A makerspace that also runs a weekend café wants a serving robot with a tablet for its face and two arms that carry drinks. It should find its own way between saved places in mapped rooms, greet guests, and bring drinks that staff load by hand. Guests sit or stand, so the face must suit both.

Members build and repair the robots themselves. Their printers hold 250 mm each way. They also have a sheet router, a small lathe and mill, and access to laser cutting. It works indoors among spilled drinks, curious hands and dropped cutlery. Staff can lift it with two people. Stairs and ramps are outside its area.

The face is a 12.4 in tablet, 285 x 185 x 6.5 mm, 610 g. Charging is from a 120 V wall socket.

| Item | Target or limit |
|---|---|
| Volume | 12 a year |
| Load | two drinks, 1 kg each, vessels to 100 mm across |
| Height of a drink's base | 500 to 700 mm |
| Height of the screen's middle | 900 to 1,200 mm |
| Width, length | 660 mm, 750 mm at most |
| Turning on the spot | inside a 1,400 mm circle |
| Mass, empty | 35 kg at most |
| Speed | 0.5 m/s |
| Stop by hand, loaded, from full speed | within 200 mm |
| Floor | level; edges of 4 mm, one wheel 3 mm low |
| Running time, recharging | 8 h, 10 h at most |
| Press down on a drink's holder | 80 N without tipping |
| Touch anywhere on the screen | 10 N without moving it |
| Push on the stop control, on other buttons | 200 N, 50 N |
| Force to push a dead robot aside | 30 N at most |

## Design

**Keeping four wheels down and the drinks up**

1. **Masses.** I budget 29 kg empty; dense prints could bring it to 32 kg. Tipping is checked at 31 kg loaded, the drives at 34 kg loaded.

2. **Drive wheels behind, omni wheels in front.** A central drive axle would turn in a 1.03 m circle. It needs castors at both ends, though, and a stiff frame on six wheels lifts its drive wheels unless they are sprung. I put the axle 125 mm behind the middle and two omni wheels 132 mm ahead. The circle grows to 1.25 m, which the brief allows. Swivel castors of 100 mm with 35 mm trail would each sweep 170 mm of the 368 mm inside the walls, and kick sideways on reversing.

3. **Soft tyres as suspension.** Loaded, each drive wheel carries about 67 N. At 35 N/mm its foam-filled tyre sinks 1.9 mm, so the axle follows 3.8 mm of twist before one wheel lifts. At 31 kg that's 3.5 mm.

4. **Motors.** A 4 mm edge sets the torque. The front axle carries about 200 N, and a 50 mm radius needs 0.43 of that: 85 N, or 2.1 N m per drive wheel for a moment. The 12 V planetary motors give 2 N m rated and 6 N m peak. At 100 rpm the robot does 0.5 m/s. An outer self-aligning bearing shares the wheel's load with the gearbox.

5. **Stopping.** The two motors lie end to end with 8 mm between them, so there is no room for spring brakes behind them. Relays that drop out short the motors instead. This slows the robot but can't hold it on a slope, which a level floor permits. A spring-return button opens the short so that a dead robot can be pushed.

6. **A steel floor under the drives.** The rear floor is 3/16 in steel, about 1.8 kg. It keeps both drives in line and puts weight low over the driven axle. With eight screws out it drops away with both drives, while the battery stays. The front floor is 8 mm PETG.

**A tower larger than the printer**

7. **Frames.** Each 384 mm square box is divided into eight printed PETG segments, joined by dovetails, tongues and screws. An aluminium-profile frame would need separate corner covers. Panels, lid and electronics deck exceed 250 mm and are routed from PETG sheet. At 12 robots a year, neither needs a mould.

8. **Scanner above the battery.** The fuse holders on the battery straps end 304 mm above the floor. The scanner's turning head stands at 309 to 327 mm and looks over them through slots in four panels.

9. **Spills.** The lid is one sheet over the whole top. A 3 mm weir stands under its edge, its screw holes are blind, foam seals the tablet lead, and the stop button has a seal under its bezel. A sloping cover protects each motor driver behind the side slots.

**Arms and face without motors**

10. **Rigid arms.** A powered shoulder would hold 3.6 N m all day for a 1 kg drink 0.37 m ahead. Staff load by hand, so bolted hollow beams do. The pockets are 128 x 113 mm. Their front opens 86 mm wide above a 50 mm wall; behind a 4 mm lip, any narrower vessel could slide out.

11. **Head.** One knob squeezes the post on two rubber washers. At 600 N and friction 0.6, two faces at 12.4 mm mean radius hold 8.9 N m. Weight and a 10 N touch ask about 2.8 N m. The head tilts 0 to 20 degrees back.

**Power and leads**

12. **Battery.** 12.8 V x 36 Ah x 0.9 / 50 W gives 8.3 h. The 5 A charger fills it in about 7.2 h. The main fuse is 20 A, and a fuse box splits the supply.

13. **Wiring.** Power and USB leads rise through windows in the deck's corners, clear of most of the scanner's view. The tablet's lead runs inside the post. Each panel lead gets a 150 mm loop, not in the model yet, so a panel can be drawn out before its leads are unplugged.

**Bought**
- Gear motors, wheels, bearings, battery, charger, cord reel, fuses and relays.
- Mini PC, router, scanner, depth camera, microcontroller, motor drivers, converters and fans.
- Buttons, switch, screws, dowels and heat-set inserts.

**Making**
- Printed PETG: frames, bands, carriers, mounts, arms, post and the head's back. Where two pegs or dowels locate a print on one other part, one enters a hole and the other a slot, since prints vary in length.
- Routed PETG: tray, decks, lid, panels and bezel.
- Steel plate: laser-cut, dowel holes reamed, edges broken, zinc plated.
- Turned aluminium: hubs, spacers and pillars.
- Laser-cut: foam pads, gasket and rubber washers.

**Assembly**
1. Fit omni wheels, band, fuse carrier and pillars to the tray.
2. Add the lowest frame segments, then the battery on its risers.
3. Build both drives on the steel plate at the bench and screw it in from below.
4. Add scanner, waist segments, electronics deck and upper box.
5. Fit the lid with its stop button, post and head.
6. Close the panels, each carrying its own units; the arms go on last.
7. Insert the fuses and try the stop with the wheels raised.

For service, the battery leaves through the rear lower window.

**Check against the brief**

| Target | Verdict |
|---|---|
| 12 a year | met: no dedicated moulds |
| Two 1 kg drinks, 100 mm vessels | size met, 113 mm at the narrowest; a 50 mm front wall keeps vessels from sliding out; tipping over it and a loaded run to be tested |
| Drink's base | met, 561 mm |
| Screen's middle | met, 1,026 to 1,061 mm over the tilt |
| Width, length | met, 592 mm over screw heads; 663 mm, holders to main switch |
| Turning circle | met, 1,250 mm |
| Mass | 29 kg budgeted, up to 32; to be weighed |
| Speed | met, 0.5 m/s |
| Stop | estimated 130 mm; to be tested |
| Floor | twist not shown: a front wheel 3 mm low asks 3 x 300 / 268 = 3.4 mm of the 3.5 mm, so the tyres' stiffness must be measured, and softer ones fitted if it's higher; torque met within the motors' peak; a 4 mm edge needs tyre friction of 0.5 to 0.65, to be tested |
| Running, recharging | 8.3 h if the average stays at 50 W, to be tested: the units' ratings take 46 W without the USB ports, and converter losses, relay coils and drives are still to be added up; an average above 51 W needs a larger battery; recharging met by calculation, 7.2 h |
| 80 N on a holder | about 100 N by estimate: 31 kg x 9.81 x 0.103 m / 0.303 m; to be tested |
| 10 N on the screen | met by calculation |
| 200 N and 50 N on buttons | strength to be tested, the lid's with it; the stop button is pressed downward, 125 - 95 = 30 mm ahead of the drive axle and so inside the wheels, where a held push can't tip the robot; 50 N on the release button is close to tipping it, 31 kg x 9.81 x 0.103 m / 0.602 m = 52 N, to be tested; with empty holders the power button is as near, 29 kg x 9.81 x 0.131 m / 0.679 m = 55 N; both must sit lower unless weighing shows more margin |
| Pushing it aside | estimated 20 N with the release button held; to be tested |
| 120 V charging, tablet | plug met, NEMA 1-15; the charger's 120 V input is still to be specified; tablet met, 285.4 x 185.4 mm between its lugs |
| Spills, hands, cutlery | not shown: a hand or fork fits the 62 mm scanner slots; what it can reach must be worked out and covered, and a spill tried |
| Finding its way, greeting | open: the software is still to be written and tried |

**Trade-offs, and what must change before release**
- Long arms make forward tipping the weak direction. On the rear panel, about 46 N held against the stop button would tip the robot. It stands on the lid instead, between post and drive axle, where a push goes down inside the wheels. A wide rib backs the lid there; its 200 N test is still to be done. Nobody may lean on the holders.
- The corner columns hide an estimated 136 degrees of the scanner's circle, and nothing watches the floor close by. Stairs and ramps are barred in the map, and the robot turns or reverses only in space just scanned. Distance sensors low on all four sides must stop the drives before it reaches a child on the floor or a drop; their number and reach, beyond the 130 mm stop and the 243 mm by which the holders stand ahead of the tower, are to be worked out.
- On a ramp the shorted motors would let it creep.
- The 50 mm front wall makes low cups harder to take out. Whether a tall, narrow glass can still tip over it is to be found with the café's own glasses; if one can, the wall must rise further.

The model that follows has no floor sensors yet, so that need is missed. This, the trial with the glasses, the 200 N test of the lid and the table's other open points hold up its release: it shouldn't serve guests before all are settled.

design.py (build123d, millimetres) builds the pieces and their assembly, and ends with product, the parts list, where each made piece names the folder of its shop programs. Part 1 of 4:

FILE: design.py
"""Millie, a tablet-faced serving robot: two stacked boxes on a differential drive, two rigid arms with cup holders."""

import math

from build123d import *


# ---------------------------------------------------------------- sizes
# Holes for screws, heat-set inserts and dowels
M25_CLEAR, M3_CLEAR, M3_HEAD, M4_CLEAR, M4_HEAD = 2.9, 3.4, 6.5, 4.5, 7.8
M3_COARSE, M4_COARSE = 3.6, 4.8              # ISO 273 coarse, in prints whose screws stand far from the peg or dowel that locates them
M3_INSERT, M4_INSERT, INSERT_DEPTH = 4.0, 5.6, 11            # holes for the usual heat-set inserts, 4.6 and 6.3 over the knurl
DOWEL, DOWEL_TIGHT, DOWEL_SLIP, DOWEL_DEPTH = 4.0, 3.97, 4.2, 7      # dowels in plastic are shut in between two blind holes
DOWEL_IN_STEEL = 3.98
DOWEL_SLOT = 7                               # of two dowels in a print, the second enters a slot
PEG, PEG_HOLE, PEG_HEIGHT = 5.0, 5.3, 4
PEG_SLOT = 7                                 # of two pegs, the second enters a slot
PLAY = 0.4                                   # across a printed or routed pilot
LEAD_IN, LAYER = 0.5, 0.25
CUTTER_CORNER = 7                            # inside corners of routed pockets

# Tower
BODY, CORNER, WALL = 384, 25, 8
CLEARANCE, BAND, BOX, DECK, LID = 20, 42, 346, 6, 43
HALF = BODY / 2
Z_LOWER = CLEARANCE + BAND
Z_WAIST = Z_LOWER + BOX
Z_UPPER = Z_WAIST + DECK
Z_LID = Z_UPPER + BOX
Z_TOP = Z_LID + LID
SEAM_CHAMFER, WAIST_INSET = 2, 6
WAIST_BEVEL = (5, 8)                         # wide and high, round the top of the lower box
WINDOW, WINDOW_CORNER = 252, 12              # behind each panel
LUG_REACH, LUG_TO, LUG_THICK = 22, 54, 10                    # lugs that bolt the boxes together
LUG_LINE, LUG_SCREW, LUG_DOWEL = 173, 44, 30
DOVETAIL_LINE, DOVETAIL_NECK, DOVETAIL_HEAD, DOVETAIL_LONG, DOVETAIL_BLOCK = 179, 7, 11, 7, 16
TONGUE_AT, TONGUE_LONG, TONGUE_THICK, TONGUE_HIGH = 147, 32, 3.2, 5
TONGUE_END_ROOM = 0.8                        # at each end of its groove: a tongue locates by its flanks only
COLUMN_SCREW, GUSSET, GUSSET_SLOPE, HEAD_ROOM = 172, 40, 24, 10      # in each corner, halfway up a box
FLOOR, LID_TOP, LID_SHEET, LID_INSERT_DEPTH, LID_BOSS = 8, 6, 10, 8, (112, 128)
BAND_LIP, BAND_SCREW = 5, 12                 # the lip round the tray, and the place of a band's screws in its lugs
TRAY_END, DRIVE_PLATE = 36, 4.76             # behind this line the floor is a 3/16 in steel plate, which comes out downward with both drives
EDGE_BREAK = 0.4                             # on both faces of that plate
WEIR, WEIR_HIGH, WEIR_GROOVE, WEIR_GROOVE_DEEP = 3.6, 3, 6, 3.5      # it stands up from the band into the lid, so that spills stay outside
LID_LINE, LID_LINE_DEEP = 19, 0.5            # the fine groove round the lid, above its seam
SEAT = 1.5                                   # depth of a locating seat

# Panels, from the middle of each
PANEL, PANEL_CORNER, RIM_HEIGHT, RIM_EDGE = 298, 26, 12.7, 4
FIELD, FIELD_CORNER, FIELD_HEIGHT, FIELD_EDGE = 254, 9, 8, 2
PANEL_HOLLOW, FIELD_THICK, SERVICE_THICK = 242, 4, 6
RIM_SCREW, RIM_DOWEL = (101, 138.5), 60
SCAN_SLOT, CHEST_SLOT, SLOT_CORNER = (196, 62, 88), (228, 57, 89.5), 9       # wide, high, above the middle
SLOT_DEEP, LINER_WALL = 24, 3
LOWER_FIELD_ROWS, CHEST_FIELD_ROWS, SERVICE_FIELD_ROWS = (24, -102), (-13, -95), (-38, -106)
BAY_DEPTH, BAY_WALL, BAY_EAR, BAY_INSERT_DEPTH, CARRIER_THICK, BOSS_HEIGHT = 27, 4, 9, 6, 4, 8
BAY_FACE = -BAY_DEPTH
BAY_BACK = BAY_FACE - BAY_WALL
CAMERA_AT, CAMERA_PLUG_X, BUTTON_AT, PORTS_AT = (0, 96), -15, (-80, 92), (80, 93)
PORT_PLATE, PORT_PLATE_HEIGHT, PORT_NOSE, PORT_PITCH = 33, 3, (17, 7), 16
LEAD_WINDOW, LEAD_SLOT, LEAD_DROP = (24, 14), 6, 29          # behind the camera, for a USB-A plug; from there to its lead
SWITCH_AT, RELEASE_AT, REEL_AT = (-75, 15), (0, 15), (75, 15)                # on the rear panel
STOP_AT, STOP_RIB, STOP_NUT_ROOM = (0, 95), 64, 40                           # on the lid, between post and drive axle, so that a push can't tip the robot

# Arms
ARM_Z, ARM_X = 612, 210
SHOULDER, SHOULDER_CORNER, SHOULDER_OUT, SHOULDER_WALL = 174, 16, 80, 5
SHOULDER_RISE = ARM_Z - Z_UPPER - BOX / 2
SHOULDER_SCREW, AIR_WAY = (40, 78.5), 120
COVER, COVER_FIELD, COVER_RECESS = 21, 140, 4
GRILLE, GRILLE_OPEN, SLATS, SLAT_THICK, SLAT_EDGE, SLAT_ANGLE = 100, 82, 9, 4, 1.5, 25
FAN, FAN_THICK, FAN_HOLES, FAN_THROAT = 80, 25, 71.5, 77     # standard 80 mm fan
BEAM_WIDE, BEAM_HIGH, BEAM_CORNER, BEAM_WALL, BEAM_OFFSET = 58, 120, 14, 4, 26
BEAM_SCREW, RIB, BEAM_SEAT_WALL = (19, 52), 12, 9
WRIST_Y, FLANGE = -251, 11
BEAM_LONG = -WRIST_Y - SHOULDER / 2
COLLAR_WIDE, COLLAR_HIGH, COLLAR_CORNER, COLLAR = 147, 148, 24, 20
NECK_WIDE, NECK_HIGH, NECK_LONG, NECK_RISE, NECK_GRIP = 110, 68, 27, 14, 17
NECK_SCREW, NECK_KEY = (42, 22), (56, 30, 3)
HOLDER_WIDE, HOLDER_LONG, HOLDER_HIGH, HOLDER_WALL, HOLDER_FLOOR, HOLDER_CORNER, HOLDER_MOUTH = 152, 137, 122, 12, 10, 14, 86
HOLDER_FRONT = 50                            # the wall under the mouth, above the holder's floor: it keeps narrow glasses in

# Post and head
FOOT_WIDE, FOOT_LONG, FOOT_HIGH = 96, 112, 10
POST, POST_CORNER, POST_WALL, POST_SLOT = 66, 7, 6, 42
Z_POST, Z_PIVOT = Z_TOP + FOOT_HIGH, 1035
POST_CROWN, POST_STEP, POST_FORK = 26, 28, 70
POST_SCREW, CABLE_HOLE, CABLE_HOLE_Y = (27, 20), 20, 10
FOOT_INSERT_DEPTH, DRAIN = 7.5, 3
GASKET, GASKET_HOLE, GASKET_THICK, GASKET_FITTED = 38, 3.5, 4, 2.75
TILT, TILT_MOST = 9, 20                      # degrees back from upright
HEAD_WIDE, HEAD_HIGH, HEAD_CORNER, BEZEL, HEAD_THICK = 247, 343, 17, 10, 33
HEAD_AHEAD, HEAD_DROP = 101, 9               # the middle of the face, from the pivot
SCREEN_WIDE, SCREEN_HIGH, SCREEN_CORNER = 176, 272, 10
TABLET_WIDE, TABLET_HIGH, TABLET_THICK, TABLET_PORT_X = 185, 285, 6.5, 30     # 12.4 in tablet
PLUG_RISE, PLUG_NOTCH = 34, (14, 7.5)        # the charging plug's elbow over the tablet's edge, and its way through the wall
HEAD_WALL, HEAD_FLOOR, HEAD_COUNTERBORE = 5, 3.5, 7
TABLET_KEYS, KEY_WINDOW, KEY_WINDOW_Y = [(-68, 12), (-41, 22)], (38, 58), -52     # place and length of the power and volume keys, and the way to them
SOUND_SLOT, SOUND_SLOTS, SOUND_PITCH, SOUND_Y = (3, 16), 13, 8, 153               # behind the tablet's speakers and microphones
PAD_WIDE, PAD_HIGH, PAD_THICK = 110, 126, 21
BRACKET_HIGH, BRACKET_SCREW, TONGUE_RADIUS, FRICTION_GAP = 80, (26.5, 31), 20, 1.25
BRACKET_THICK = HEAD_AHEAD - POST / 2 - HEAD_THICK - PAD_THICK + SEAT
FOAM, FOAM_FITTED, FRICTION_THICK = 5, 3.5, 1.5

# Running gear, from the motor's face along the axle
WHEEL, DRIVE_X, AXLE_Y, OMNI_X, OMNI_Y = 100, 150, 125, 134, -132
AXLE_Z = WHEEL / 2
HOOD_IN, HOOD_OUT, HOOD_WALL = 53, 56.5, 10
HOOD_FOOT = CLEARANCE + FLOOR - AXLE_Z
HOOD_SCREW, HOOD_DOWEL, CAP_SCREW = 44, 28, 44
MOUNT_LONG, CAP, CAP_WEB, CAP_PEG = 55, 11, 6, (51, 32)
WHEEL_FROM, WHEEL_WIDE, WHEEL_WEB, RIM_DIAMETER = 27, 26, 5, 72
WELL_LONG, KEY_WAY = 96, 8                   # the wheels' openings in the floor, and the hex key's way to a hub's set screws
MOTOR_X = DRIVE_X - WHEEL_FROM - WHEEL_WIDE / 2
MOTOR_PCD, MOTOR_PILOT, MOTOR_GRIP, SHAFT, SHAFT_FLAT = 28, 16, 5.5, 8, 3.5
SHAFT_LONG, HUB_FROM, HUB_BODY, HUB_FLANGE, HUB_SPIGOT = 28, 12, 22, 40, 14
HUB_STEPS = (12, 19, 41, 60)                 # ends of body, flange, spigot and stub
HUB_BORE_DEPTH, REAMER_SHORT = SHAFT_LONG - HUB_FROM, 0.6    # the motor's shaft stops on the bore's floor
HUB_PCD, HUB_STUB = 30, 7.98                 # the stub slides into the flange bearing
SET_SCREW, SET_SCREW_LONG, SET_SCREW_AT = 5, 6, 6
KFL, KFL_PITCH, KFL_COLLAR, KFL_SET_AT = (48, 27, 4), 37, 12, 9.8            # KFL08 flange bearing
BEARING_BORE, BEARING_OUT, BEARING_WIDE, BEARING_SEAT = 8, 22, 7, 21.94      # 608, pressed into plastic
OMNI_WIDE, OMNI_HUB, OMNI_ROLLERS, ROLLER_RADIUS, ROLLER_LONG, FORK_GAP = 38, 34, 6, 9, 30, 46
SPACER_OUT, SPACER_BORE = 11.5, 8.2
FORK_FRONT = HALF - WALL + OMNI_Y - 0.5      # a fork ends at the band, which closes its well in front

# Equipment
BATTERY, BATTERY_Y, CRADLE_FLOOR, BATTERY_STRAP_X = (197, 132, 160), 95, 4, 40       # BCI group U1 at its longest and widest, over the driven axle
BATTERY_ROOM, BATTERY_TALLEST = (BATTERY[0] + 1, BATTERY[1] + 1), 172                # the clamp screws take cases from 153 high
SHOE, SHOE_DIMPLE, CLAMP_SCREW, CLAMP_SCREW_LONG = (80, 8), 3, 32, 35
RISER, RISER_ARCH, RISER_HEEL = 58, (-39, 51, 44), ((65, 44.5), (72, 48))            # its height; from, to and height over the motor; from and height over the frame's lug and its screw
RISER_ON_TRAY, RISER_ON_PLATE = (-75,), (-49, 58)
TERMINAL, TERMINAL_HIGH, TERMINALS = 16, 6, [(-70, -42), (70, -42)]                  # plus, minus
STRAP_THICK, STRAP_WIDE, STRAP_FOOT, STRAP_FOOT_THICK, STRAP_CROWN = 3, 24, 16, 4, 12
BATTERY_STRAP_INSIDE = BATTERY_TALLEST + FOAM_FITTED + SHOE[1] + 0.5
PILLAR, PILLAR_THREAD, Z_SCAN_DECK = 12.7, 12, 260
SCAN_DECK_SIZE, SCAN_DECK_Y = (164, 106), -122
PILLAR_LONG = Z_SCAN_DECK - CLEARANCE - FLOOR
SCANNER, SCANNER_HOLES, SCANNER_Y, PEDESTAL, PEDESTAL_HIGH = 55.6, 43, -143, 58, 21.5
PC, PC_AT, ROUTER, ROUTER_AT = (128, 126, 46), (-68, -45), (90, 70, 26), (88, -75)
BOARD, BOARD_AT, BOARD_LIFT = (100, 70, 1.6), (85, 25), 6
STEP_UP, STEP_UP_AT, STEP_DOWN, STEP_DOWN_AT = (74, 74, 32), (-65, 105), (32, 46, 18), [(10, 115), (70, 115)]
CHARGER, CHARGER_AT, DRIVER, DRIVER_AT, BRAKE_RELAY_AT = (130, 62, 36), (0, -72), (60, 50, 1.6), (0, -12), (0, -78)
GUARD_WIDE, GUARD_DEEP, GUARD_WALL, GUARD_BOTTOM, GUARD_ROOF = 85, 60, 2.5, -46, (46, 38)      # inside a driver's cover; its roof falls away from the panel
GUARD_POST, GUARD_VENT, GUARD_VENT_ROWS = 10, (3, 30), (-8, 0, 8)
FUSE_BOX, FUSE_BOX_AT, FUSE_HOLDER, RELAY, RELAYS_AT = (64, 100, 30), (0, 130), (44, 22, 18), (28, 28, 26), [(55, 55), (-55, 55)]     # power relay, drive relay
FUSE_CARRIER, FUSE_CARRIER_SIDE, FUSE_CARRIER_FEET = (180, 200, 56), 10, (12, 44)
REEL, REEL_CENTRE, REEL_FLANGE, REEL_MOUTH, EAR, EAR_THICK = (120, 36), (45, -72), (60, 72, 8), (40, 32), 6, 3
MAINS_PLUG = (24, 16, 18)
CABLE_WINDOW, CABLE_WINDOW_AT, TIE_AT = 52, 146, 114
NANO_AT = (-24, 0)
SOCKETS = {"supply": (-33, 28), "left driver": (-16, 28), "right driver": (5, 28), "relay": (21, 28), "stop": (32, 28),
           "right fan": (-32, -28), "button": (-18, -28), "left encoder": (-2, -28), "right encoder": (14, -28), "left fan": (30, -28),
           "charger": (43, 10), "power relay": (43, -10)}


# ---------------------------------------------------------------- hole patterns
def four(x, y):
    return [(x, y), (-x, y), (-x, -y), (x, -y)]


def eight(near, far):
    return four(near, far) + four(far, near)


def circle(diameter, count, start=0):
    turns = [math.radians(start + 360 * k / count) for k in range(count)]
    return [(diameter / 2 * math.cos(a), diameter / 2 * math.sin(a)) for a in turns]


def moved(spots, by):
    return [(x + by[0], y + by[1]) for x, y in spots]


def ears(size, at=(0, 0)):
    """The two screw ears of a boxed unit."""
    return moved([(0, size[1] / 2 + EAR), (0, -size[1] / 2 - EAR)], at)


def strap_feet(span):
    return [(side * (span / 2 + STRAP_THICK + STRAP_FOOT / 2), 0) for side in (1, -1)]


def field_screws(rows):
    return [(side * RIM_SCREW[0], row) for row in rows for side in (1, -1)]


LUG_SCREWS = eight(LUG_SCREW, LUG_LINE)
LUG_DOWELS, RIM_DOWELS = four(LUG_LINE, LUG_DOWEL)[:2], four(RIM_DOWEL, RIM_SCREW[1])[:2]
BAND_SCREWS, BAND_DOWELS = eight(BAND_SCREW, LUG_LINE), [(LUG_LINE, LUG_DOWEL), (LUG_DOWEL, LUG_LINE)]
COLUMN_SCREWS = four(COLUMN_SCREW, COLUMN_SCREW)
MOUNT_ROWS, FORK_ROWS = (HOOD_WALL / 2, MOUNT_LONG + CAP / 2), (-(FORK_GAP + HOOD_WALL) / 2, (FORK_GAP + HOOD_WALL) / 2)
PILLARS = moved(four(66, 32), (0, -120))
RISER_TRAY_SCREWS, RISER_PLATE_SCREWS = ([(side * BATTERY_STRAP_X, BATTERY_Y + y) for side in (1, -1) for y in feet] for feet in (RISER_ON_TRAY, RISER_ON_PLATE))
FUSE_CARRIER_FOOT = [(side * (FUSE_CARRIER[0] - FUSE_CARRIER_SIDE) / 2, -y) for side in (1, -1) for y in FUSE_CARRIER_FEET]
KFL_SCREWS = [(KFL_PITCH / 2, 0), (-KFL_PITCH / 2, 0)]
BAY_SCREWS = [(side * ((CHEST_SLOT[0] + BAY_EAR) / 2 + 1), CHEST_SLOT[2]) for side in (1, -1)]
TIE_HOLES = eight(TIE_AT, CABLE_WINDOW_AT)   # for ties round the leads in each cable window
SET_SCREW_WAYS = [(0, -1), (1, 0)]
BATTERY_FEET, CLAMP_SCREWS = strap_feet(BATTERY_ROOM[1]), [(CLAMP_SCREW, 0), (-CLAMP_SCREW, 0)]
BATTERY_SCREWS = moved(four(BATTERY_STRAP_X, BATTERY_FEET[0][0]), (0, BATTERY_Y))
GUARD_SCREWS = [(side * (GUARD_WIDE - GUARD_POST - PLAY) / 2, LOWER_FIELD_ROWS[0]) for side in (1, -1)]
FOOT_SCREWS = four(20, 44) + four(40.5, 20)
COLLAR_SCREWS, COLLAR_DOWELS = four(42, 66.5) + four(65, 32), [(65, 0), (-65, 0)]
SHOULDER_PEGS = [(0, SHOULDER_SCREW[1]), (0, -SHOULDER_SCREW[1])]
BEZEL_SCREWS, BEZEL_DOWELS = four(105, 100) + four(66, 156), [(105, 9), (-105, -9)]
PAD_SCREWS, PAD_DOWELS = four(24, 54) + four(46, 38), [(0, 54), (0, -54)]
BOARD_SCREWS, DRIVER_SCREWS = four(BOARD[0] / 2 - 5, BOARD[1] / 2 - 5), four(DRIVER[0] / 2 - 4, DRIVER[1] / 2 - 4)
CHARGER_SCREWS = four(CHARGER[0] / 2 - 15, CHARGER[1] / 2 + EAR)
SCANNER_SCREWS = four(SCANNER_HOLES / 2, SCANNER_HOLES / 2)
REEL_SCREWS = four(REEL_FLANGE[0] / 2 - 6, REEL_FLANGE[1] / 2 - 8)
CAMERA_SCREWS, PORT_SCREWS = [(37.5, 0), (-37.5, 0)], [(12.5, 0), (-12.5, 0)]
CONVERTER_SCREWS = ears(STEP_UP, STEP_UP_AT) + [spot for at in STEP_DOWN_AT for spot in ears(STEP_DOWN, at)]
FUSE_CARRIER_SCREWS = ears(FUSE_BOX, FUSE_BOX_AT) + [spot for at in RELAYS_AT for spot in ears(RELAY, at)]


def under_hoods(x, y, along, rows):
    """Spots in the floor under the two motor mounts or the two omni forks."""
    return [(side * (x + row), y + end * along) for row in rows for side in (1, -1) for end in (1, -1)]


TRAY_SCREWS = under_hoods(OMNI_X, OMNI_Y, HOOD_SCREW, FORK_ROWS) + PILLARS + RISER_TRAY_SCREWS + FUSE_CARRIER_FOOT
TRAY_DOWELS, PLATE_DOWELS = under_hoods(OMNI_X, OMNI_Y, HOOD_DOWEL, FORK_ROWS[:1]), under_hoods(MOTOR_X, AXLE_Y, HOOD_DOWEL, MOUNT_ROWS[:1])
TRAY_BAND_SCREWS, PLATE_BAND_SCREWS = [(x, y) for x, y in BAND_SCREWS if y < TRAY_END], [(x, y) for x, y in LUG_SCREWS if y > TRAY_END]
PLATE_SCREWS = under_hoods(MOTOR_X, AXLE_Y, HOOD_SCREW, MOUNT_ROWS) + PLATE_BAND_SCREWS + RISER_PLATE_SCREWS


# ---------------------------------------------------------------- features, added to the part being built
CUT = Mode.SUBTRACT
MIDDLE = [(0, 0)]
ACROSS_Y = Plane(origin=(0, 0, 0), x_dir=(1, 0, 0), z_dir=(0, -1, 0))      # sketch x, z; depth along -y
ACROSS_X = Plane.YZ                                                        # sketch y, z; depth along +x


def block(wide, high, corner, z0, z1, at=MIDDLE, mode=Mode.ADD, plane=Plane.XY):
    """Rectangles with round corners, extruded from z0 to z1."""
    with BuildSketch(plane.offset(z0)) as outline:
        with Locations(*at):
            RectangleRounded(wide, high, corner) if corner else Rectangle(wide, high)
    extrude(outline.sketch, z1 - z0, dir=plane.z_dir, mode=mode)


def bosses(diameter, z0, z1, at=MIDDLE, mode=Mode.ADD, plane=Plane.XY):
    with BuildSketch(plane.offset(z0)) as outline:
        with Locations(*at):
            Circle(diameter / 2)
    extrude(outline.sketch, z1 - z0, dir=plane.z_dir, mode=mode)


def holes(diameter, z0, z1, at=MIDDLE, plane=Plane.XY):
    bosses(diameter, z0, z1, at, CUT, plane)


def prism(corners, z0, z1, mode=Mode.ADD, plane=Plane.XY):
    with BuildSketch(plane.offset(z0)) as outline:
        Polygon(*corners, align=None)
    extrude(outline.sketch, z1 - z0, dir=plane.z_dir, mode=mode)


def hexagon(across_flats, z0, z1, mode=Mode.ADD, at=MIDDLE, plane=Plane.XY):
    with BuildSketch(plane.offset(z0)) as outline:
        with Locations(*at):
            RegularPolygon(across_flats / 2, 6, major_radius=False)
    extrude(outline.sketch, z1 - z0, dir=plane.z_dir, mode=mode)


def turned(profile, mode=Mode.ADD):
    """Points (radius, z), revolved about z."""
    with BuildSketch(Plane.XZ) as outline:
        Polygon(*profile, align=None)
    revolve(outline.sketch, Axis.Z, mode=mode)


def pegs(z, at):
    """Locating pegs with a lead-in."""
    with Locations(*[(x, y, z) for x, y in at]):
        Cylinder(PEG / 2, PEG_HEIGHT - 1, align=(Align.CENTER, Align.CENTER, Align.MIN))
        with Locations((0, 0, PEG_HEIGHT - 1)):
            Cone(PEG / 2, PEG / 2 - 0.8, 1, align=(Align.CENTER, Align.CENTER, Align.MIN))


def peg_ways(z0, z1, at, plane=Plane.XY):
    """A hole for the first of two pegs, and for the second a slot that points at the first."""
    first, second = at
    holes(PEG_HOLE, z0, z1, [first], plane)
    with BuildSketch(plane.offset(z0)) as slot:
        with Locations(second):
            SlotOverall(PEG_SLOT, PEG_HOLE, rotation=math.degrees(math.atan2(second[1] - first[1], second[0] - first[0])))
    extrude(slot.sketch, z1 - z0, dir=plane.z_dir, mode=CUT)


def dowel_way(plane, long=DOWEL_SLIP, deep=DOWEL_DEPTH):
    """A dowel's hole, or its slot along x, that goes in along the plane's z, with a lead-in."""
    with BuildSketch(plane) as way:
        SlotOverall(long, DOWEL_SLIP) if long > DOWEL_SLIP else Circle(DOWEL_SLIP / 2)
    with BuildSketch(plane) as mouth:
        SlotOverall(long + 2, DOWEL_SLIP + 2) if long > DOWEL_SLIP else Circle(DOWEL_SLIP / 2 + 1)
    extrude(way.sketch, deep, dir=plane.z_dir, mode=CUT)
    extrude(mouth.sketch, 1.2, dir=plane.z_dir, taper=45, mode=CUT)


def stack(outlines, mode=Mode.ADD):
    """Straight faces from each (height, corners) to the next."""
    sections = []
    for z, corners in outlines:
        with BuildSketch(Plane.XY.offset(z)) as outline:
            Polygon(*corners, align=None)
        sections.append(outline.sketch)
    loft(sections, ruled=True, mode=mode)


def level(builder, z):
    """The largest flat face at this height."""
    return builder.faces().filter_by(Plane.XY).filter_by_position(Axis.Z, z - 0.01, z + 0.01).sort_by(SortBy.AREA)[-1]


def outer_edge(builder, z):
    return level(builder, z).outer_wire().edges()


def inner_edge(builder, z):
    return level(builder, z).inner_wires().sort_by(SortBy.LENGTH)[-1].edges()


def ring_edge(builder, z, diameter):
    return [e for e in builder.edges().filter_by(GeomType.CIRCLE) if abs(e.arc_center.Z - z) < 0.01 and abs(e.radius - diameter / 2) < 0.01]


# ---------------------------------------------------------------- tower
def band_ring(band, high):
    """The band under the lower box or the lid, with its seam on z = 0."""
    block(BODY, BODY, CORNER, 0, high)
    chamfer(outer_edge(band, 0), SEAM_CHAMFER)


def band_quarter(ledge, high):
    """Hollows a band, keeps a quarter, and gives it lugs up to the sheet's face."""
    # in quarters, since a whole one is wider than the printer
    inside = HALF - WALL
    block(2 * inside, 2 * inside, CORNER - WALL, 0, high, mode=CUT)
    block(HALF, HALF, 0, 0, high, [(HALF / 2, HALF / 2)], Mode.INTERSECT)
    # lugs with an insert and a dowel for the frame, and a screw into the sheet
    block(LUG_REACH, LUG_TO, 0, 0, ledge, [(inside - LUG_REACH / 2, LUG_TO / 2)])
    block(LUG_TO, LUG_REACH, 0, 0, ledge, [(LUG_TO / 2, inside - LUG_REACH / 2)])
    holes(M4_INSERT, 0, INSERT_DEPTH, [(LUG_LINE, LUG_SCREW), (LUG_SCREW, LUG_LINE)])
    holes(DOWEL_TIGHT, 0, DOWEL_DEPTH, BAND_DOWELS)
    holes(M4_CLEAR, 0, ledge, [(LUG_LINE, BAND_SCREW), (BAND_SCREW, LUG_LINE)])
    holes(M4_HEAD, 0, ledge - LUG_THICK, [(LUG_LINE, BAND_SCREW), (BAND_SCREW, LUG_LINE)])


def make_tray_band():
    ledge = BAND - FLOOR
    with BuildPart() as band:
        band_ring(band, BAND)
        fillet(outer_edge(band, BAND), 4)
        block(BODY - 2 * BAND_LIP, BODY - 2 * BAND_LIP, CORNER - BAND_LIP, ledge, BAND, mode=CUT)
        chamfer(inner_edge(band, BAND), LEAD_IN)
        band_quarter(ledge, BAND)
        # inserts for the drive plate
        holes(M4_INSERT, ledge - INSERT_DEPTH, ledge, [(LUG_LINE, LUG_SCREW), (LUG_SCREW, LUG_LINE)])
    return band.part


def make_lid_band():
    ledge, weir = LID - LID_SHEET, HALF - WALL + WEIR
    with BuildPart() as groove:
        block(BODY + 2, BODY + 2, CORNER + 1, LID_LINE - 1.5, LID_LINE + 1.5)
        for way in (1, -1):
            with BuildSketch(Plane.XY.offset(LID_LINE)) as root:
                RectangleRounded(BODY - 2 * LID_LINE_DEEP, BODY - 2 * LID_LINE_DEEP, CORNER - LID_LINE_DEEP)
            with BuildSketch(Plane.XY.offset(LID_LINE + way * (LID_LINE_DEEP + 1))) as mouth:
                RectangleRounded(BODY + 2, BODY + 2, CORNER + 1)
            loft([root.sketch, mouth.sketch], ruled=True, mode=CUT)
    with BuildPart() as band:
        band_ring(band, ledge)
        block(2 * weir, 2 * weir, CORNER - WALL + WEIR, ledge, ledge + WEIR_HIGH)
        chamfer(outer_edge(band, ledge + WEIR_HIGH), LEAD_IN)
        band_quarter(ledge, ledge + WEIR_HIGH)
        add(groove.part, mode=CUT)
    return band.part


def floor_sheet(thick, side):
    """The floor ahead of its joint (-1) or behind it (1)."""
    # cut from sheet and let into its band, since it is wider than the printer
    block(BODY - 2 * BAND_LIP - PLAY, BODY - 2 * BAND_LIP - PLAY, CORNER - BAND_LIP - PLAY / 2, 0, thick)
    block(BODY, BODY, 0, 0, thick, [(0, TRAY_END + side * (HALF + PLAY / 2))], Mode.INTERSECT)


def make_base_tray():
    with BuildPart() as tray:
        floor_sheet(FLOOR, -1)
        # the omni wheels' wells, and the holes for all that stands on it
        block(OMNI_WIDE + 6, WELL_LONG, CUTTER_CORNER, 0, FLOOR, [(OMNI_X, OMNI_Y), (-OMNI_X, OMNI_Y)], CUT)
        holes(M4_CLEAR, 0, FLOOR, TRAY_SCREWS)
        holes(DOWEL_TIGHT, FLOOR - DOWEL_DEPTH, FLOOR, TRAY_DOWELS)
        holes(M4_INSERT, 0, FLOOR, TRAY_BAND_SCREWS)
    return tray.part


def make_drive_plate():
    # it keeps both drives in line, carries the battery on the driven wheels, and is screwed in from below
    set_screws = MOTOR_X + HUB_FROM + SET_SCREW_AT
    with BuildPart() as plate:
        floor_sheet(DRIVE_PLATE, 1)
        fillet(plate.edges().filter_by(Axis.Z).group_by(Axis.Y)[0], 2)
        block(WHEEL_WIDE + 5, WELL_LONG, CUTTER_CORNER, 0, DRIVE_PLATE, [(DRIVE_X, AXLE_Y), (-DRIVE_X, AXLE_Y)], CUT)
        block(3 * KEY_WAY, KEY_WAY, 3, 0, DRIVE_PLATE, [(side * (set_screws + KEY_WAY), AXLE_Y) for side in (1, -1)], CUT)
        block(10, 50, 4, 0, DRIVE_PLATE, [(x, 75) for x in (-75, -13, 13, 75)], CUT)       # air comes in, and spills drain
        chamfer(level(plate, 0).edges() + level(plate, DRIVE_PLATE).edges(), EDGE_BREAK)
        holes(M4_CLEAR, 0, DRIVE_PLATE, PLATE_SCREWS)
        holes(DOWEL_IN_STEEL, 0, DRIVE_PLATE, PLATE_DOWELS)
    return plate.part


def frame_segment(lug_hole, column_hole, bevel=(SEAM_CHAMFER, SEAM_CHAMFER)):
    """Each hole is sized for an insert or for a shank, so that the plastic round a shank bears on the insert that it faces."""
    # an eighth of a box frame, since a whole one is larger than the printer
    high, sill, inside = BOX / 2, (BOX - WINDOW) / 2, HALF - WALL
    edge, pin_row = inside + 2, high - RIM_SCREW[1]

    def dovetail(grow):
        """Its corners, across the wall and out from the rail's end."""
        neck, head = DOVETAIL_NECK / 2 + grow, DOVETAIL_HEAD / 2 + 1.3 * grow
        return [(DOVETAIL_LINE - neck, 0), (DOVETAIL_LINE - head, DOVETAIL_LONG + grow), (DOVETAIL_LINE + head, DOVETAIL_LONG + grow), (DOVETAIL_LINE + neck, 0)]

    def gusset(leg):
        return [(edge - leg, edge), (edge, edge - leg), (edge, edge - 8), (edge - 8, edge)]

    with BuildPart() as segment:
        block(BODY, BODY, CORNER, 0, high)
        chamfer(outer_edge(segment, 0), *bevel, reference=level(segment, 0))
        block(2 * inside, 2 * inside, CORNER - WALL, 0, high, mode=CUT)
        block(HALF, HALF, 0, 0, high, [(HALF / 2, HALF / 2)], Mode.INTERSECT)
        block(WINDOW, WINDOW, WINDOW_CORNER, inside - 1, HALF, [(0, high)], CUT, ACROSS_X)
        block(WINDOW, WINDOW, WINDOW_CORNER, -HALF, 1 - inside, [(0, high)], CUT, ACROSS_Y)
        # bolting lugs and the blocks at the rails' ends
        block(LUG_REACH, LUG_TO, 0, 0, LUG_THICK, [(inside - LUG_REACH / 2, LUG_TO / 2)])
        block(LUG_TO, LUG_REACH, 0, 0, LUG_THICK, [(LUG_TO / 2, inside - LUG_REACH / 2)])
        block(DOVETAIL_BLOCK, DOVETAIL_BLOCK, 0, 0, sill, [(inside - DOVETAIL_BLOCK / 2, DOVETAIL_BLOCK / 2), (DOVETAIL_BLOCK / 2, inside - DOVETAIL_BLOCK / 2)])
        # dovetail at one rail's end and its socket at the other, each with a lead-in at both ends; tongue, groove and screw on the column
        stack([(z, [(x, -y) for x, y in dovetail(grow)]) for z, grow in ((0, -1), (2, 0), (sill - 2, 0), (sill, -1))])
        stack([(z, [(y, x) for x, y in dovetail(PLAY / 2 + grow)]) for z, grow in ((0, 0.8), (2, 0), (sill - 2, 0), (sill, 0.8))], CUT)
        stack([(high - LUG_THICK - GUSSET_SLOPE, gusset(10)), (high - LUG_THICK, gusset(GUSSET)), (high, gusset(GUSSET))])
        holes(column_hole, high - LUG_THICK, high, COLUMN_SCREWS[:1])
        # room for the screw's head; its ceiling closes in two layers, as bridges one across the other
        holes(HEAD_ROOM, sill, high - LUG_THICK, COLUMN_SCREWS[:1])
        for long, layers in ((math.sqrt(HEAD_ROOM ** 2 - column_hole ** 2) + 0.2, 1), (column_hole + 0.2, 2)):
            block(long, column_hole + 0.2, 0, high - LUG_THICK, high - LUG_THICK + layers * LAYER, COLUMN_SCREWS[:1], CUT)
        block(TONGUE_THICK, TONGUE_LONG, 0, high, high + TONGUE_HIGH, [(HALF - WALL / 2, TONGUE_AT)])
        chamfer(outer_edge(segment, high + TONGUE_HIGH), LEAD_IN)
        block(TONGUE_LONG + 2 * TONGUE_END_ROOM, TONGUE_THICK + PLAY, 0, high - TONGUE_HIGH - 1, high, [(TONGUE_AT, HALF - WALL / 2)], CUT)
        holes(lug_hole, 0, LUG_THICK, [(LUG_LINE, LUG_SCREW), (LUG_SCREW, LUG_LINE)])
        dowel_way(Plane((LUG_LINE, LUG_DOWEL, 0), (1, 0, 0), (0, 0, 1)))
        dowel_way(Plane((LUG_DOWEL, LUG_LINE, 0), (0, 1, 0), (0, 0, 1)), DOWEL_SLOT)
        dowel_way(Plane((HALF, RIM_DOWEL, pin_row), (0, 1, 0), (-1, 0, 0)), deep=WALL - SEAT)
        dowel_way(Plane((RIM_DOWEL, HALF, pin_row), (1, 0, 0), (0, -1, 0)), DOWEL_SLOT, WALL - SEAT)
        rim = [(RIM_SCREW[0], high - RIM_SCREW[1]), (RIM_SCREW[1], high - RIM_SCREW[0])]
        holes(M4_INSERT, inside, HALF, rim, ACROSS_X)
        holes(M4_INSERT, -HALF, -inside, rim, ACROSS_Y)
    return segment.part


def make_frame_segment():
    # the lower half of either box
    return frame_segment(M4_COARSE, M4_INSERT)


def make_waist_segment():
    # the upper half of the lower box
    return frame_segment(M4_INSERT, M4_CLEAR, WAIST_BEVEL)


def make_top_segment():
    # the upper half of the upper box
    return frame_segment(M4_COARSE, M4_CLEAR)


def make_lid():
    under, line = LID - LID_SHEET, HALF - WALL
    groove = WALL - WEIR - PLAY / 2
    with BuildPart() as lid:
        # routed from sheet, since it is wider than the printer; it covers its band, so that the top has no seam
        block(BODY, BODY, CORNER, under, LID)
        fillet(outer_edge(lid, LID), 4)
        with BuildSketch(Plane.XY.offset(under)):
            for inset, mode in ((groove, Mode.ADD), (groove + WEIR_GROOVE, CUT)):
                RectangleRounded(BODY - 2 * inset, BODY - 2 * inset, CORNER - inset, mode=mode)
        extrude(amount=WEIR_GROOVE_DEEP, mode=CUT)
        # pockets between the band's lugs, four ribs and the boss under the post; the rear rib is wider, under the stop button
        with BuildSketch(Plane.XY.offset(under)) as pockets:
            RectangleRounded(2 * line - 2 * WALL, 2 * line - 2 * WALL, CORNER - WALL)
            with Locations((line, 0), (-line, 0)):
                Rectangle(2 * LUG_REACH + WALL, 2 * LUG_TO, mode=CUT)
            with Locations((0, line), (0, -line)):
                Rectangle(2 * LUG_TO, 2 * LUG_REACH + WALL, mode=CUT)
            Rectangle(*LID_BOSS, mode=CUT)
            with Locations((0, line / 2)):
                Rectangle(STOP_RIB, line, mode=CUT)
            Rectangle(BODY, 3 * WALL, mode=CUT)
            Rectangle(3 * WALL, BODY, mode=CUT)
            fillet([v for v in pockets.vertices() if min(abs(v.X), abs(v.Y)) < HALF / 2], CUTTER_CORNER)
        extrude(amount=LID_SHEET - LID_TOP, mode=CUT)
        block(FOOT_WIDE + PLAY, FOOT_LONG + PLAY, 8 + PLAY / 2, LID - SEAT, LID, mode=CUT)
        holes(CABLE_HOLE, under, LID, [(0, CABLE_HOLE_Y)])
        # the stop button's hole, which its own seal shuts, and room for its nut
        holes(22.4, under, LID, [STOP_AT])
        holes(STOP_NUT_ROOM, under, LID - SERVICE_THICK, [STOP_AT])
        # the inserts' holes are blind, and a gasket shuts the cable's
        holes(M4_INSERT, LID - SEAT - FOOT_INSERT_DEPTH, LID, FOOT_SCREWS)
        holes(M4_INSERT, under, under + LID_INSERT_DEPTH, BAND_SCREWS)
    return lid.part


def rimmed_plate(panel):
    """What all panels share: raised rim, sunk field, and two dowels into the frame."""
    # routed from 1/2 in sheet, since it is wider than the printer
    block(PANEL, PANEL, PANEL_CORNER, 0, RIM_HEIGHT)
    fillet(outer_edge(panel, RIM_HEIGHT), RIM_EDGE)
    block(FIELD, FIELD, FIELD_CORNER, FIELD_HEIGHT, RIM_HEIGHT, mode=CUT)
    fillet(inner_edge(panel, RIM_HEIGHT), FIELD_EDGE)
    holes(M4_CLEAR, 0, RIM_HEIGHT, eight(*RIM_SCREW))
    holes(DOWEL_TIGHT, 0, DOWEL_DEPTH, RIM_DOWELS)


def slotted_panel(slot, rows, inserts=()):
    wide, high, rise = slot
    top, bottom = rise - high / 2 - 6, -PANEL_HOLLOW / 2
    with BuildPart() as panel:
        rimmed_plate(panel)
        block(wide, high, SLOT_CORNER, 0, FIELD_HEIGHT, [(0, rise)], CUT)
        fillet(inner_edge(panel, FIELD_HEIGHT), FIELD_EDGE)
        # the back is hollow but for a lug at each field screw
        with BuildSketch() as hollow:
            with Locations((0, (top + bottom) / 2)):
                Rectangle(PANEL_HOLLOW, top - bottom)
            for side in (1, -1):
                with Locations((side * PANEL_HOLLOW / 2, rows[0])):
                    Rectangle(PANEL_HOLLOW - 2 * RIM_SCREW[0] + 16, 16, mode=CUT)
                with Locations((side * PANEL_HOLLOW / 2, bottom)):
                    Rectangle(PANEL_HOLLOW - 2 * RIM_SCREW[0] + 16, 2 * (rows[1] + 8 - bottom), mode=CUT)
            fillet(hollow.vertices(), CUTTER_CORNER)
        extrude(amount=FIELD_HEIGHT - FIELD_THICK, mode=CUT)
        holes(M4_CLEAR, 0, FIELD_HEIGHT, field_screws(rows))
        if inserts:
            holes(M3_INSERT, 0, BAY_INSERT_DEPTH, inserts)
    return panel.part


def make_scanner_panel():
    return slotted_panel(SCAN_SLOT, LOWER_FIELD_ROWS)


def make_chest_panel():
    # two inserts in its back hold the bay at the ends of the slot
    return slotted_panel(CHEST_SLOT, CHEST_FIELD_ROWS, BAY_SCREWS)


def make_service_panel():
    # release button, main switch and cord reel sit in the panel itself, so that button and knob stand clear of the rim
    with BuildPart() as panel:
        rimmed_plate(panel)
        block(PANEL_HOLLOW, PANEL_HOLLOW, 8, 0, FIELD_HEIGHT - SERVICE_THICK, mode=CUT)
        holes(22.4, 0, FIELD_HEIGHT, [SWITCH_AT, RELEASE_AT])                     # IEC 60947-5-1, 22 mm
        block(REEL_MOUTH[0] + PLAY, REEL_MOUTH[1] + PLAY, CUTTER_CORNER + PLAY / 2, 0, FIELD_HEIGHT, [REEL_AT], CUT)     # the mains plug passes through it
        holes(M4_CLEAR, 0, FIELD_HEIGHT, field_screws(SERVICE_FIELD_ROWS) + moved(REEL_SCREWS, REEL_AT))
    return panel.part


def make_shoulder_panel():
    centre = [(0, SHOULDER_RISE)]
    with BuildPart() as panel:
        rimmed_plate(panel)
        # seat, air way and screw holes under the shoulder
        block(SHOULDER + PLAY, SHOULDER + PLAY, SHOULDER_CORNER + PLAY / 2, FIELD_HEIGHT - SEAT, FIELD_HEIGHT, centre, CUT)
        block(AIR_WAY, AIR_WAY, 16, 0, FIELD_HEIGHT, centre, CUT)
        holes(M4_CLEAR, 0, FIELD_HEIGHT, moved(eight(*SHOULDER_SCREW), centre[0]))
    return panel.part


def carrier(rows, unit_screws=(), lined=False):
    """A frame behind a panel, on its field screws, with bosses for a unit's M3 screws. lined: it carries the scanner slot's deep walls."""
    top, bottom = rows
    wide, high, rise = SCAN_SLOT
    with BuildPart() as plate:
        block(2 * RIM_SCREW[0] + 20, top - bottom + 20, 10, 0, CARRIER_THICK, [(0, (top + bottom) / 2)])
        block(2 * RIM_SCREW[0] - 20, top - bottom - 16, 8, 0, CARRIER_THICK, [(0, (top + bottom) / 2)], CUT)
        if lined:
            block(20, rise - top, 0, 0, CARRIER_THICK, [(side * RIM_SCREW[0], (rise + top) / 2) for side in (1, -1)])
            block(wide + 2 * LINER_WALL, high + 2 * LINER_WALL, SLOT_CORNER + LINER_WALL, 0, SLOT_DEEP - FIELD_HEIGHT, [(0, rise)])
            block(wide, high, SLOT_CORNER, 0, SLOT_DEEP, [(0, rise)], CUT)
        if unit_screws:
            block(16, top - bottom, 0, 0, CARRIER_THICK, [(x, (top + bottom) / 2) for x in sorted({x for x, y in unit_screws})])
            bosses(10, 0, BOSS_HEIGHT, unit_screws)
            holes(M3_INSERT, 0, BOSS_HEIGHT, unit_screws)
        bosses(13, 0, BOSS_HEIGHT, field_screws(rows))
        holes(M4_INSERT, 0, BOSS_HEIGHT, field_screws(rows))
    return plate.part


def make_slot_liner():
    return carrier(LOWER_FIELD_ROWS, lined=True)


def make_driver_carrier():
    top, sill = LOWER_FIELD_ROWS[0], SCAN_SLOT[2] - SCAN_SLOT[1] / 2 - LINER_WALL / 2
    with BuildPart() as plate:
        add(carrier(LOWER_FIELD_ROWS, moved(DRIVER_SCREWS, DRIVER_AT) + ears(RELAY, BRAKE_RELAY_AT), lined=True))
        # a wall up to the slot and two posts, for the driver's cover
        block(GUARD_WIDE + 20, sill - top, 0, 0, CARRIER_THICK, [(0, (sill + top) / 2)])
        bosses(GUARD_POST, 0, GUARD_DEEP, GUARD_SCREWS)
        chamfer(ring_edge(plate, GUARD_DEEP, GUARD_POST), 1)
        holes(M3_INSERT, GUARD_DEEP - BOSS_HEIGHT, GUARD_DEEP, GUARD_SCREWS)
    return plate.part


def make_driver_cover():
    # it keeps what comes through the slot off the driver and sheds it past the relay; leads and air come in from below
    half, wall, (back, front) = GUARD_WIDE / 2, GUARD_WALL, GUARD_ROOF

    def side(grow):
        return [(GUARD_BOTTOM, CARRIER_THICK), (back + grow, CARRIER_THICK), (front + grow, GUARD_DEEP + grow), (GUARD_BOTTOM, GUARD_DEEP + grow)]

    with BuildPart() as cover:
        prism(side(wall), -half - wall, half + wall, plane=ACROSS_X)
        prism(side(0), -half, half, CUT, ACROSS_X)
        block(*GUARD_VENT, 1.4, -half - wall, half + wall, [(y, GUARD_DEEP / 2) for y in GUARD_VENT_ROWS], CUT, ACROSS_X)
        holes(M3_CLEAR, GUARD_DEEP, GUARD_DEEP + wall, GUARD_SCREWS)
    return cover.part


def make_charger_carrier():
    return carrier(SERVICE_FIELD_ROWS, moved(CHARGER_SCREWS, CHARGER_AT))


def make_fuse_carrier():
    # it stands on the tray, faces the front window, and has a roof against drips
    wide, high, deep = FUSE_CARRIER
    with BuildPart() as stand:
        block(wide, high, 0, 0, CARRIER_THICK, [(0, high / 2)])
        block(wide, CARRIER_THICK, 0, 0, deep, [(0, high - CARRIER_THICK / 2)])
        for x in (-wide / 2, wide / 2 - FUSE_CARRIER_SIDE):
            prism([(0, 0), (high, 0), (high, 10), (80, 10), (16, deep), (0, deep)], x, x + FUSE_CARRIER_SIDE, plane=ACROSS_X)
        block(26, 80, 8, 0, CARRIER_THICK, moved([(55, 0), (-55, 0)], FUSE_BOX_AT), CUT)
        bosses(10, 0, BOSS_HEIGHT, FUSE_CARRIER_SCREWS)
        holes(M3_INSERT, 0, BOSS_HEIGHT, FUSE_CARRIER_SCREWS)
        holes(M4_INSERT, -INSERT_DEPTH, 0, [(x, -y) for x, y in FUSE_CARRIER_FOOT], ACROSS_Y)
    return stand.part

def make_chest_bay():
    wide, high, rise = CHEST_SLOT
    top, bottom = rise + high / 2 + BAY_WALL, CHEST_FIELD_ROWS[1] - 10
    with BuildPart() as bay:
        # a tray as deep as the recess, held by the field screws and by a screw at each end of the slot
        block(wide + 2 * BAY_WALL, top - bottom, SLOT_CORNER + BAY_WALL, BAY_BACK, 0, [(0, (top + bottom) / 2)])
        block(wide, rise - high / 2 - bottom - 2 * BAY_WALL, SLOT_CORNER, BAY_FACE, 0, [(0, (rise - high / 2 + bottom) / 2)], CUT)
        block(176, 128, 12, BAY_BACK, BAY_FACE, [(0, -24)], CUT)
        block(22, 14, 6, BAY_FACE, 0, [(math.copysign(abs(x) + 4, x), y) for x, y in field_screws(CHEST_FIELD_ROWS)])
        holes(M4_INSERT, -INSERT_DEPTH, 0, field_screws(CHEST_FIELD_ROWS))
        bosses(BAY_EAR, BAY_BACK, 0, BAY_SCREWS)
        holes(M3_CLEAR, BAY_BACK, 0, BAY_SCREWS)
        block(wide, high, SLOT_CORNER, BAY_FACE, 0, [(0, rise)], CUT)
        holes(19.3, BAY_BACK, BAY_FACE, [BUTTON_AT])                              # 19 mm button
        holes(M4_CLEAR, BAY_BACK, BAY_FACE, moved(CAMERA_SCREWS, CAMERA_AT))
        # the USB-A end of the camera's lead goes through the window, and the lead is laid down the slot; camera and plug hide both
        block(*LEAD_WINDOW, 2, BAY_BACK, BAY_FACE, [(CAMERA_PLUG_X, CAMERA_AT[1])], CUT)
        block(LEAD_SLOT, LEAD_DROP + LEAD_SLOT, 2, BAY_BACK, BAY_FACE, [(CAMERA_PLUG_X, CAMERA_AT[1] - LEAD_DROP / 2)], CUT)
        block(PORT_PLATE, PORT_PLATE, 3, BAY_FACE, BAY_FACE + PORT_PLATE_HEIGHT, [PORTS_AT])
        block(PORT_NOSE[0] + PLAY, PORT_NOSE[1] + PLAY, 2, BAY_BACK, BAY_FACE + PORT_PLATE_HEIGHT, moved([(0, PORT_PITCH / 2), (0, -PORT_PITCH / 2)], PORTS_AT), CUT)
        holes(M3_INSERT, BAY_BACK, BAY_BACK + 5.8, moved(PORT_SCREWS, PORTS_AT))
    return bay.part


def make_electronics_deck():
    # its edge is the floor of the groove between the boxes
    with BuildPart() as deck:
        block(BODY - 2 * WAIST_INSET, BODY - 2 * WAIST_INSET, CORNER - WAIST_INSET, 0, DECK)
        block(CABLE_WINDOW, CABLE_WINDOW, 10, 0, DECK, four(CABLE_WINDOW_AT, CABLE_WINDOW_AT), CUT)
        block(200, 26, 10, 0, DECK, [(0, -140)], CUT)
        for size, at in ((PC, PC_AT), (ROUTER, ROUTER_AT)):
            block(size[0] + PLAY, size[1] + PLAY, 8 + PLAY / 2, DECK - SEAT, DECK, [at], CUT)
            block(size[0] - 30, size[1] - 30, 10, 0, DECK, [at], CUT)
            holes(M4_INSERT, 0, DECK, moved(strap_feet(size[0]), at))
        holes(M3_INSERT, 0, DECK, CONVERTER_SCREWS + moved(BOARD_SCREWS, BOARD_AT))
        holes(M4_CLEAR, 0, DECK, LUG_SCREWS + TIE_HOLES)
        holes(DOWEL_TIGHT, 0, DECK, LUG_DOWELS)
    return deck.part


def make_scanner_deck():
    scanner = (0, SCANNER_Y - SCAN_DECK_Y)
    with BuildPart() as deck:
        block(*SCAN_DECK_SIZE, 20, 0, DECK)
        block(PEDESTAL + PLAY, PEDESTAL + PLAY, 7 + PLAY / 2, DECK - SEAT, DECK, [scanner], CUT)
        holes(M25_CLEAR, 0, DECK, moved(SCANNER_SCREWS, scanner))
        holes(M4_CLEAR, 0, DECK, moved(PILLARS, (0, -SCAN_DECK_Y)))
    return deck.part


def make_scanner_pedestal():
    with BuildPart() as pedestal:
        block(PEDESTAL, PEDESTAL, 7, 0, PEDESTAL_HIGH)
        chamfer(outer_edge(pedestal, 0), LEAD_IN)
        holes(44, 0, PEDESTAL_HIGH)
        holes(M25_CLEAR, 0, PEDESTAL_HIGH, SCANNER_SCREWS)
    return pedestal.part


def make_deck_pillar():
    # tapped M4 at each end
    with BuildPart() as pillar:
        bosses(PILLAR, 0, PILLAR_LONG)
        chamfer(pillar.edges().filter_by(GeomType.CIRCLE), LEAD_IN)
        for end, way in ((0, 1), (PILLAR_LONG, -1)):
            turned([(r, end + way * z) for r, z in ((0, 0), (2, 0), (2, PILLAR_THREAD), (1.65, PILLAR_THREAD), (1.65, PILLAR_THREAD + 4), (0, PILLAR_THREAD + 5))], CUT)
    return pillar.part


def make_battery_cradle():
    wide, long = BATTERY_ROOM
    with BuildPart() as cradle:
        block(wide + 8, long + 8, 8, 0, 28)
        block(wide, long, 1.5, CRADLE_FLOOR, 28, mode=CUT)
        chamfer(inner_edge(cradle, 28), 1)
        block(wide - 60, long + 8, 0, CRADLE_FLOOR, 28, mode=CUT)
        block(STRAP_WIDE, 2 * (BATTERY_FEET[0][0] + STRAP_FOOT / 2), 4, 0, CRADLE_FLOOR, [(BATTERY_STRAP_X, 0), (-BATTERY_STRAP_X, 0)])
        block(wide - 50, long - 44, 10, 0, CRADLE_FLOOR, mode=CUT)
        holes(M4_CLEAR, 0, CRADLE_FLOOR, moved(BATTERY_SCREWS, (0, -BATTERY_Y)))
    return cradle.part


def make_battery_riser():
    # it bridges a motor; while the drive plate is out, its toe is screwed to the tray and its heel lies on the frame's lug
    end, half = BATTERY_FEET[0][0] + STRAP_FOOT / 2, STRAP_WIDE / 2
    start, finish, arch = RISER_ARCH
    with BuildPart() as riser:
        block(2 * end, RISER, 0, -half, half, [(0, RISER / 2)])
        block(finish - start, 2 * arch, 12, -half, half, [((start + finish) / 2, 0)], CUT)
        for heel, high in RISER_HEEL:
            block(2 * (end - heel), 2 * high, 1, -half, half, [(end, 0)], CUT)
        holes(M4_INSERT, -RISER, INSERT_DEPTH - RISER, BATTERY_FEET, ACROSS_Y)
        holes(M4_INSERT, -INSERT_DEPTH, 0, [(y, 0) for y in RISER_ON_TRAY + RISER_ON_PLATE], ACROSS_Y)
    return riser.part


def strap(span, inside, crown=STRAP_THICK):
    """A printed hold-down over a unit of this span."""
    half = STRAP_WIDE / 2
    with BuildPart() as hoop:
        block(span + 2 * STRAP_THICK, inside + crown, 0, -half, half, [(0, (inside + crown) / 2)])
        fillet(hoop.edges().filter_by(Axis.Z).group_by(Axis.Y)[-1], STRAP_THICK + 2)
        block(span + 2 * (STRAP_THICK + STRAP_FOOT), STRAP_FOOT_THICK, 0, -half, half, [(0, STRAP_FOOT_THICK / 2)])
        block(span + PLAY, 2 * inside, 2, -half, half, mode=CUT)
        holes(M4_CLEAR, -STRAP_FOOT_THICK, 0, strap_feet(span), ACROSS_Y)
    return hoop.part


def make_battery_strap():
    # two clamp screws, in inserts set from below, press a shoe on the battery; on top it carries a fuse holder
    inside, top = BATTERY_STRAP_INSIDE, BATTERY_STRAP_INSIDE + STRAP_CROWN
    with BuildPart() as hoop:
        add(strap(BATTERY_ROOM[1], inside, STRAP_CROWN))
        holes(M4_CLEAR, -top, -inside, CLAMP_SCREWS, ACROSS_Y)
        holes(M4_INSERT, 3 - top, -inside, CLAMP_SCREWS, ACROSS_Y)
        holes(M3_INSERT, -top, 6 - top, [(y, x) for x, y in ears(FUSE_HOLDER)], ACROSS_Y)
    return hoop.part


def make_battery_shoe():
    # the clamp screws' tips stand in its dimples
    long, thick = SHOE
    with BuildPart() as shoe:
        block(long, STRAP_WIDE, 4, 0, thick)
        holes(M4_CLEAR, thick - SHOE_DIMPLE, thick, CLAMP_SCREWS)
        chamfer(ring_edge(shoe, thick, M4_CLEAR), 1)
    return shoe.part


def make_pc_strap():
    return strap(PC[0], PC[2] - SEAT + FOAM_FITTED)


def make_router_strap():
    return strap(ROUTER[0], ROUTER[2] - SEAT + FOAM_FITTED)


def make_strap_pad():
    with BuildPart() as pad:
        block(60, STRAP_WIDE - 4, 3, 0, FOAM)
    return pad.part


# ---------------------------------------------------------------- running gear (z along the axle, y up)
def hood_outline(z0, z1):
    with BuildSketch(Plane.XY.offset(z0)) as outline:
        with Locations((0, (HOOD_OUT + HOOD_FOOT) / 2)):
            Rectangle(2 * HOOD_OUT, HOOD_OUT - HOOD_FOOT)
        fillet(outline.vertices().group_by(Axis.Y)[-1], 14)
    extrude(outline.sketch, z1 - z0)


def foot_holes(diameter, depth, along, rows):
    holes(diameter, -HOOD_FOOT - depth, -HOOD_FOOT, [(side * along, row) for row in rows for side in (1, -1)], ACROSS_Y)


def foot_dowels(rows):
    """In each row, a hole for one dowel and a slot for the other."""
    for row in rows:
        for side, long in ((1, DOWEL_SLIP), (-1, DOWEL_SLOT)):
            dowel_way(Plane((side * HOOD_DOWEL, HOOD_FOOT, row), (1, 0, 0), (0, 1, 0)), long)


def make_motor_mount():
    with BuildPart() as mount:
        hood_outline(0, MOUNT_LONG)
        holes(2 * HOOD_IN, HOOD_WALL, MOUNT_LONG)
        block(2 * HOOD_IN, -HOOD_FOOT, 0, HOOD_WALL, MOUNT_LONG, [(0, HOOD_FOOT / 2)], CUT)
        holes(MOTOR_PILOT + 0.2, 0, HOOD_WALL)
        chamfer(ring_edge(mount, 0, MOTOR_PILOT + 0.2), LEAD_IN)
        holes(M4_CLEAR, 0, HOOD_WALL, circle(MOTOR_PCD, 4, 45))
        holes(M4_HEAD, MOTOR_GRIP, HOOD_WALL, circle(MOTOR_PCD, 4, 45))
        holes(M4_INSERT, MOUNT_LONG - INSERT_DEPTH, MOUNT_LONG, four(CAP_SCREW, CAP_SCREW)[:2])
        pegs(MOUNT_LONG, four(*CAP_PEG)[:2])
        foot_holes(M4_INSERT, INSERT_DEPTH, HOOD_SCREW, MOUNT_ROWS[:1])
        foot_dowels(MOUNT_ROWS[:1])
    return mount.part


def make_bearing_cap():
    face = MOUNT_LONG + CAP
    with BuildPart() as cap:
        hood_outline(MOUNT_LONG, face)
        chamfer([e for e in outer_edge(cap, face) if e.center().Y > HOOD_FOOT + 1], 2)
        # the flange bearing floats in this pocket until the hub's stub has centred it, and is then screwed down
        block(KFL[0] + 4, KFL[1] + 4, 10, MOUNT_LONG + CAP_WEB, face, mode=CUT)
        holes(HUB_STUB + 3, MOUNT_LONG, face)
        holes(M4_INSERT, MOUNT_LONG, face, KFL_SCREWS)
        peg_ways(MOUNT_LONG, MOUNT_LONG + PEG_HEIGHT + 1, four(*CAP_PEG)[:2])
        holes(M4_COARSE, MOUNT_LONG, face, four(CAP_SCREW, CAP_SCREW)[:2])
        foot_holes(M4_INSERT, INSERT_DEPTH, HOOD_SCREW, MOUNT_ROWS[1:])
    return cap.part


def hub_profile():
    """The hub's outside as (radius, z), from the motor's end to the stub's."""
    body, flange, spigot, stub = HUB_STEPS
    c = LEAD_IN
    return [(HUB_BODY / 2 - c, 0), (HUB_BODY / 2, c), (HUB_BODY / 2, body), (HUB_FLANGE / 2 - c, body), (HUB_FLANGE / 2, body + c), (HUB_FLANGE / 2, flange - c),
            (HUB_FLANGE / 2 - c, flange), (HUB_SPIGOT / 2, flange), (HUB_SPIGOT / 2, spigot - c), (HUB_SPIGOT / 2 - c, spigot),
            (HUB_STUB / 2, spigot), (HUB_STUB / 2, stub - c), (HUB_STUB / 2 - c, stub)]


def make_wheel_hub():
    with BuildPart() as hub:
        turned([(0, 0), *hub_profile(), (0, HUB_STEPS[-1])])
        turned([(0, 0), (SHAFT / 2 + LEAD_IN, 0), (SHAFT / 2, LEAD_IN), (SHAFT / 2, HUB_BORE_DEPTH - REAMER_SHORT), (SHAFT / 2 - 0.1, HUB_BORE_DEPTH - REAMER_SHORT),
                (SHAFT / 2 - 0.1, HUB_BORE_DEPTH), (0, HUB_BORE_DEPTH)], CUT)            # 8 H7 for the motor's D-shaft
        holes(4, HUB_STEPS[0], HUB_STEPS[1], circle(HUB_PCD, 4, 45))                     # tapped M4
        holes(SET_SCREW, 0, HUB_BODY / 2, [(0, SET_SCREW_AT)], ACROSS_Y)                 # tapped M5, on the shaft's flat
        holes(SET_SCREW, 0, HUB_BODY / 2, [(0, SET_SCREW_AT)], ACROSS_X)                 # and a quarter turn on
    return hub.part


def make_omni_fork():
    # it holds the axle bolt at both ends and closes the wheel's well; dowel holes in both cheeks let it serve either side
    def gabled(half, cut):
        return [(-half, HOOD_FOOT), (half, HOOD_FOOT), (half, half - cut), (half - cut, half), (cut - half, half), (-half, half - cut)]

    gap, outside = FORK_GAP / 2, FORK_GAP / 2 + HOOD_WALL
    with BuildPart() as fork:
        prism(gabled(HOOD_OUT, 28), -outside, outside)
        prism(gabled(HOOD_IN, 26), -gap, gap, CUT)
        block(WHEEL, 2 * WHEEL, 0, -outside, outside, [(-FORK_FRONT - WHEEL / 2, 0)], CUT)
        chamfer([e for e in fork.edges().filter_by(Axis.X).group_by(Axis.Y)[0] if abs(e.center().Z) < gap + 1], 1)
        holes(SPACER_BORE, -outside, outside)
        foot_holes(M4_INSERT, INSERT_DEPTH, HOOD_SCREW, FORK_ROWS)
        foot_dowels(FORK_ROWS)
    return fork.part


def spacer(length):
    with BuildPart() as tube:
        bosses(SPACER_OUT, 0, length)
        holes(SPACER_BORE, 0, length)
    return tube.part


def make_side_spacer():
    return spacer((FORK_GAP - OMNI_HUB) / 2)


def make_centre_spacer():
    return spacer(OMNI_HUB - 2 * BEARING_WIDE)
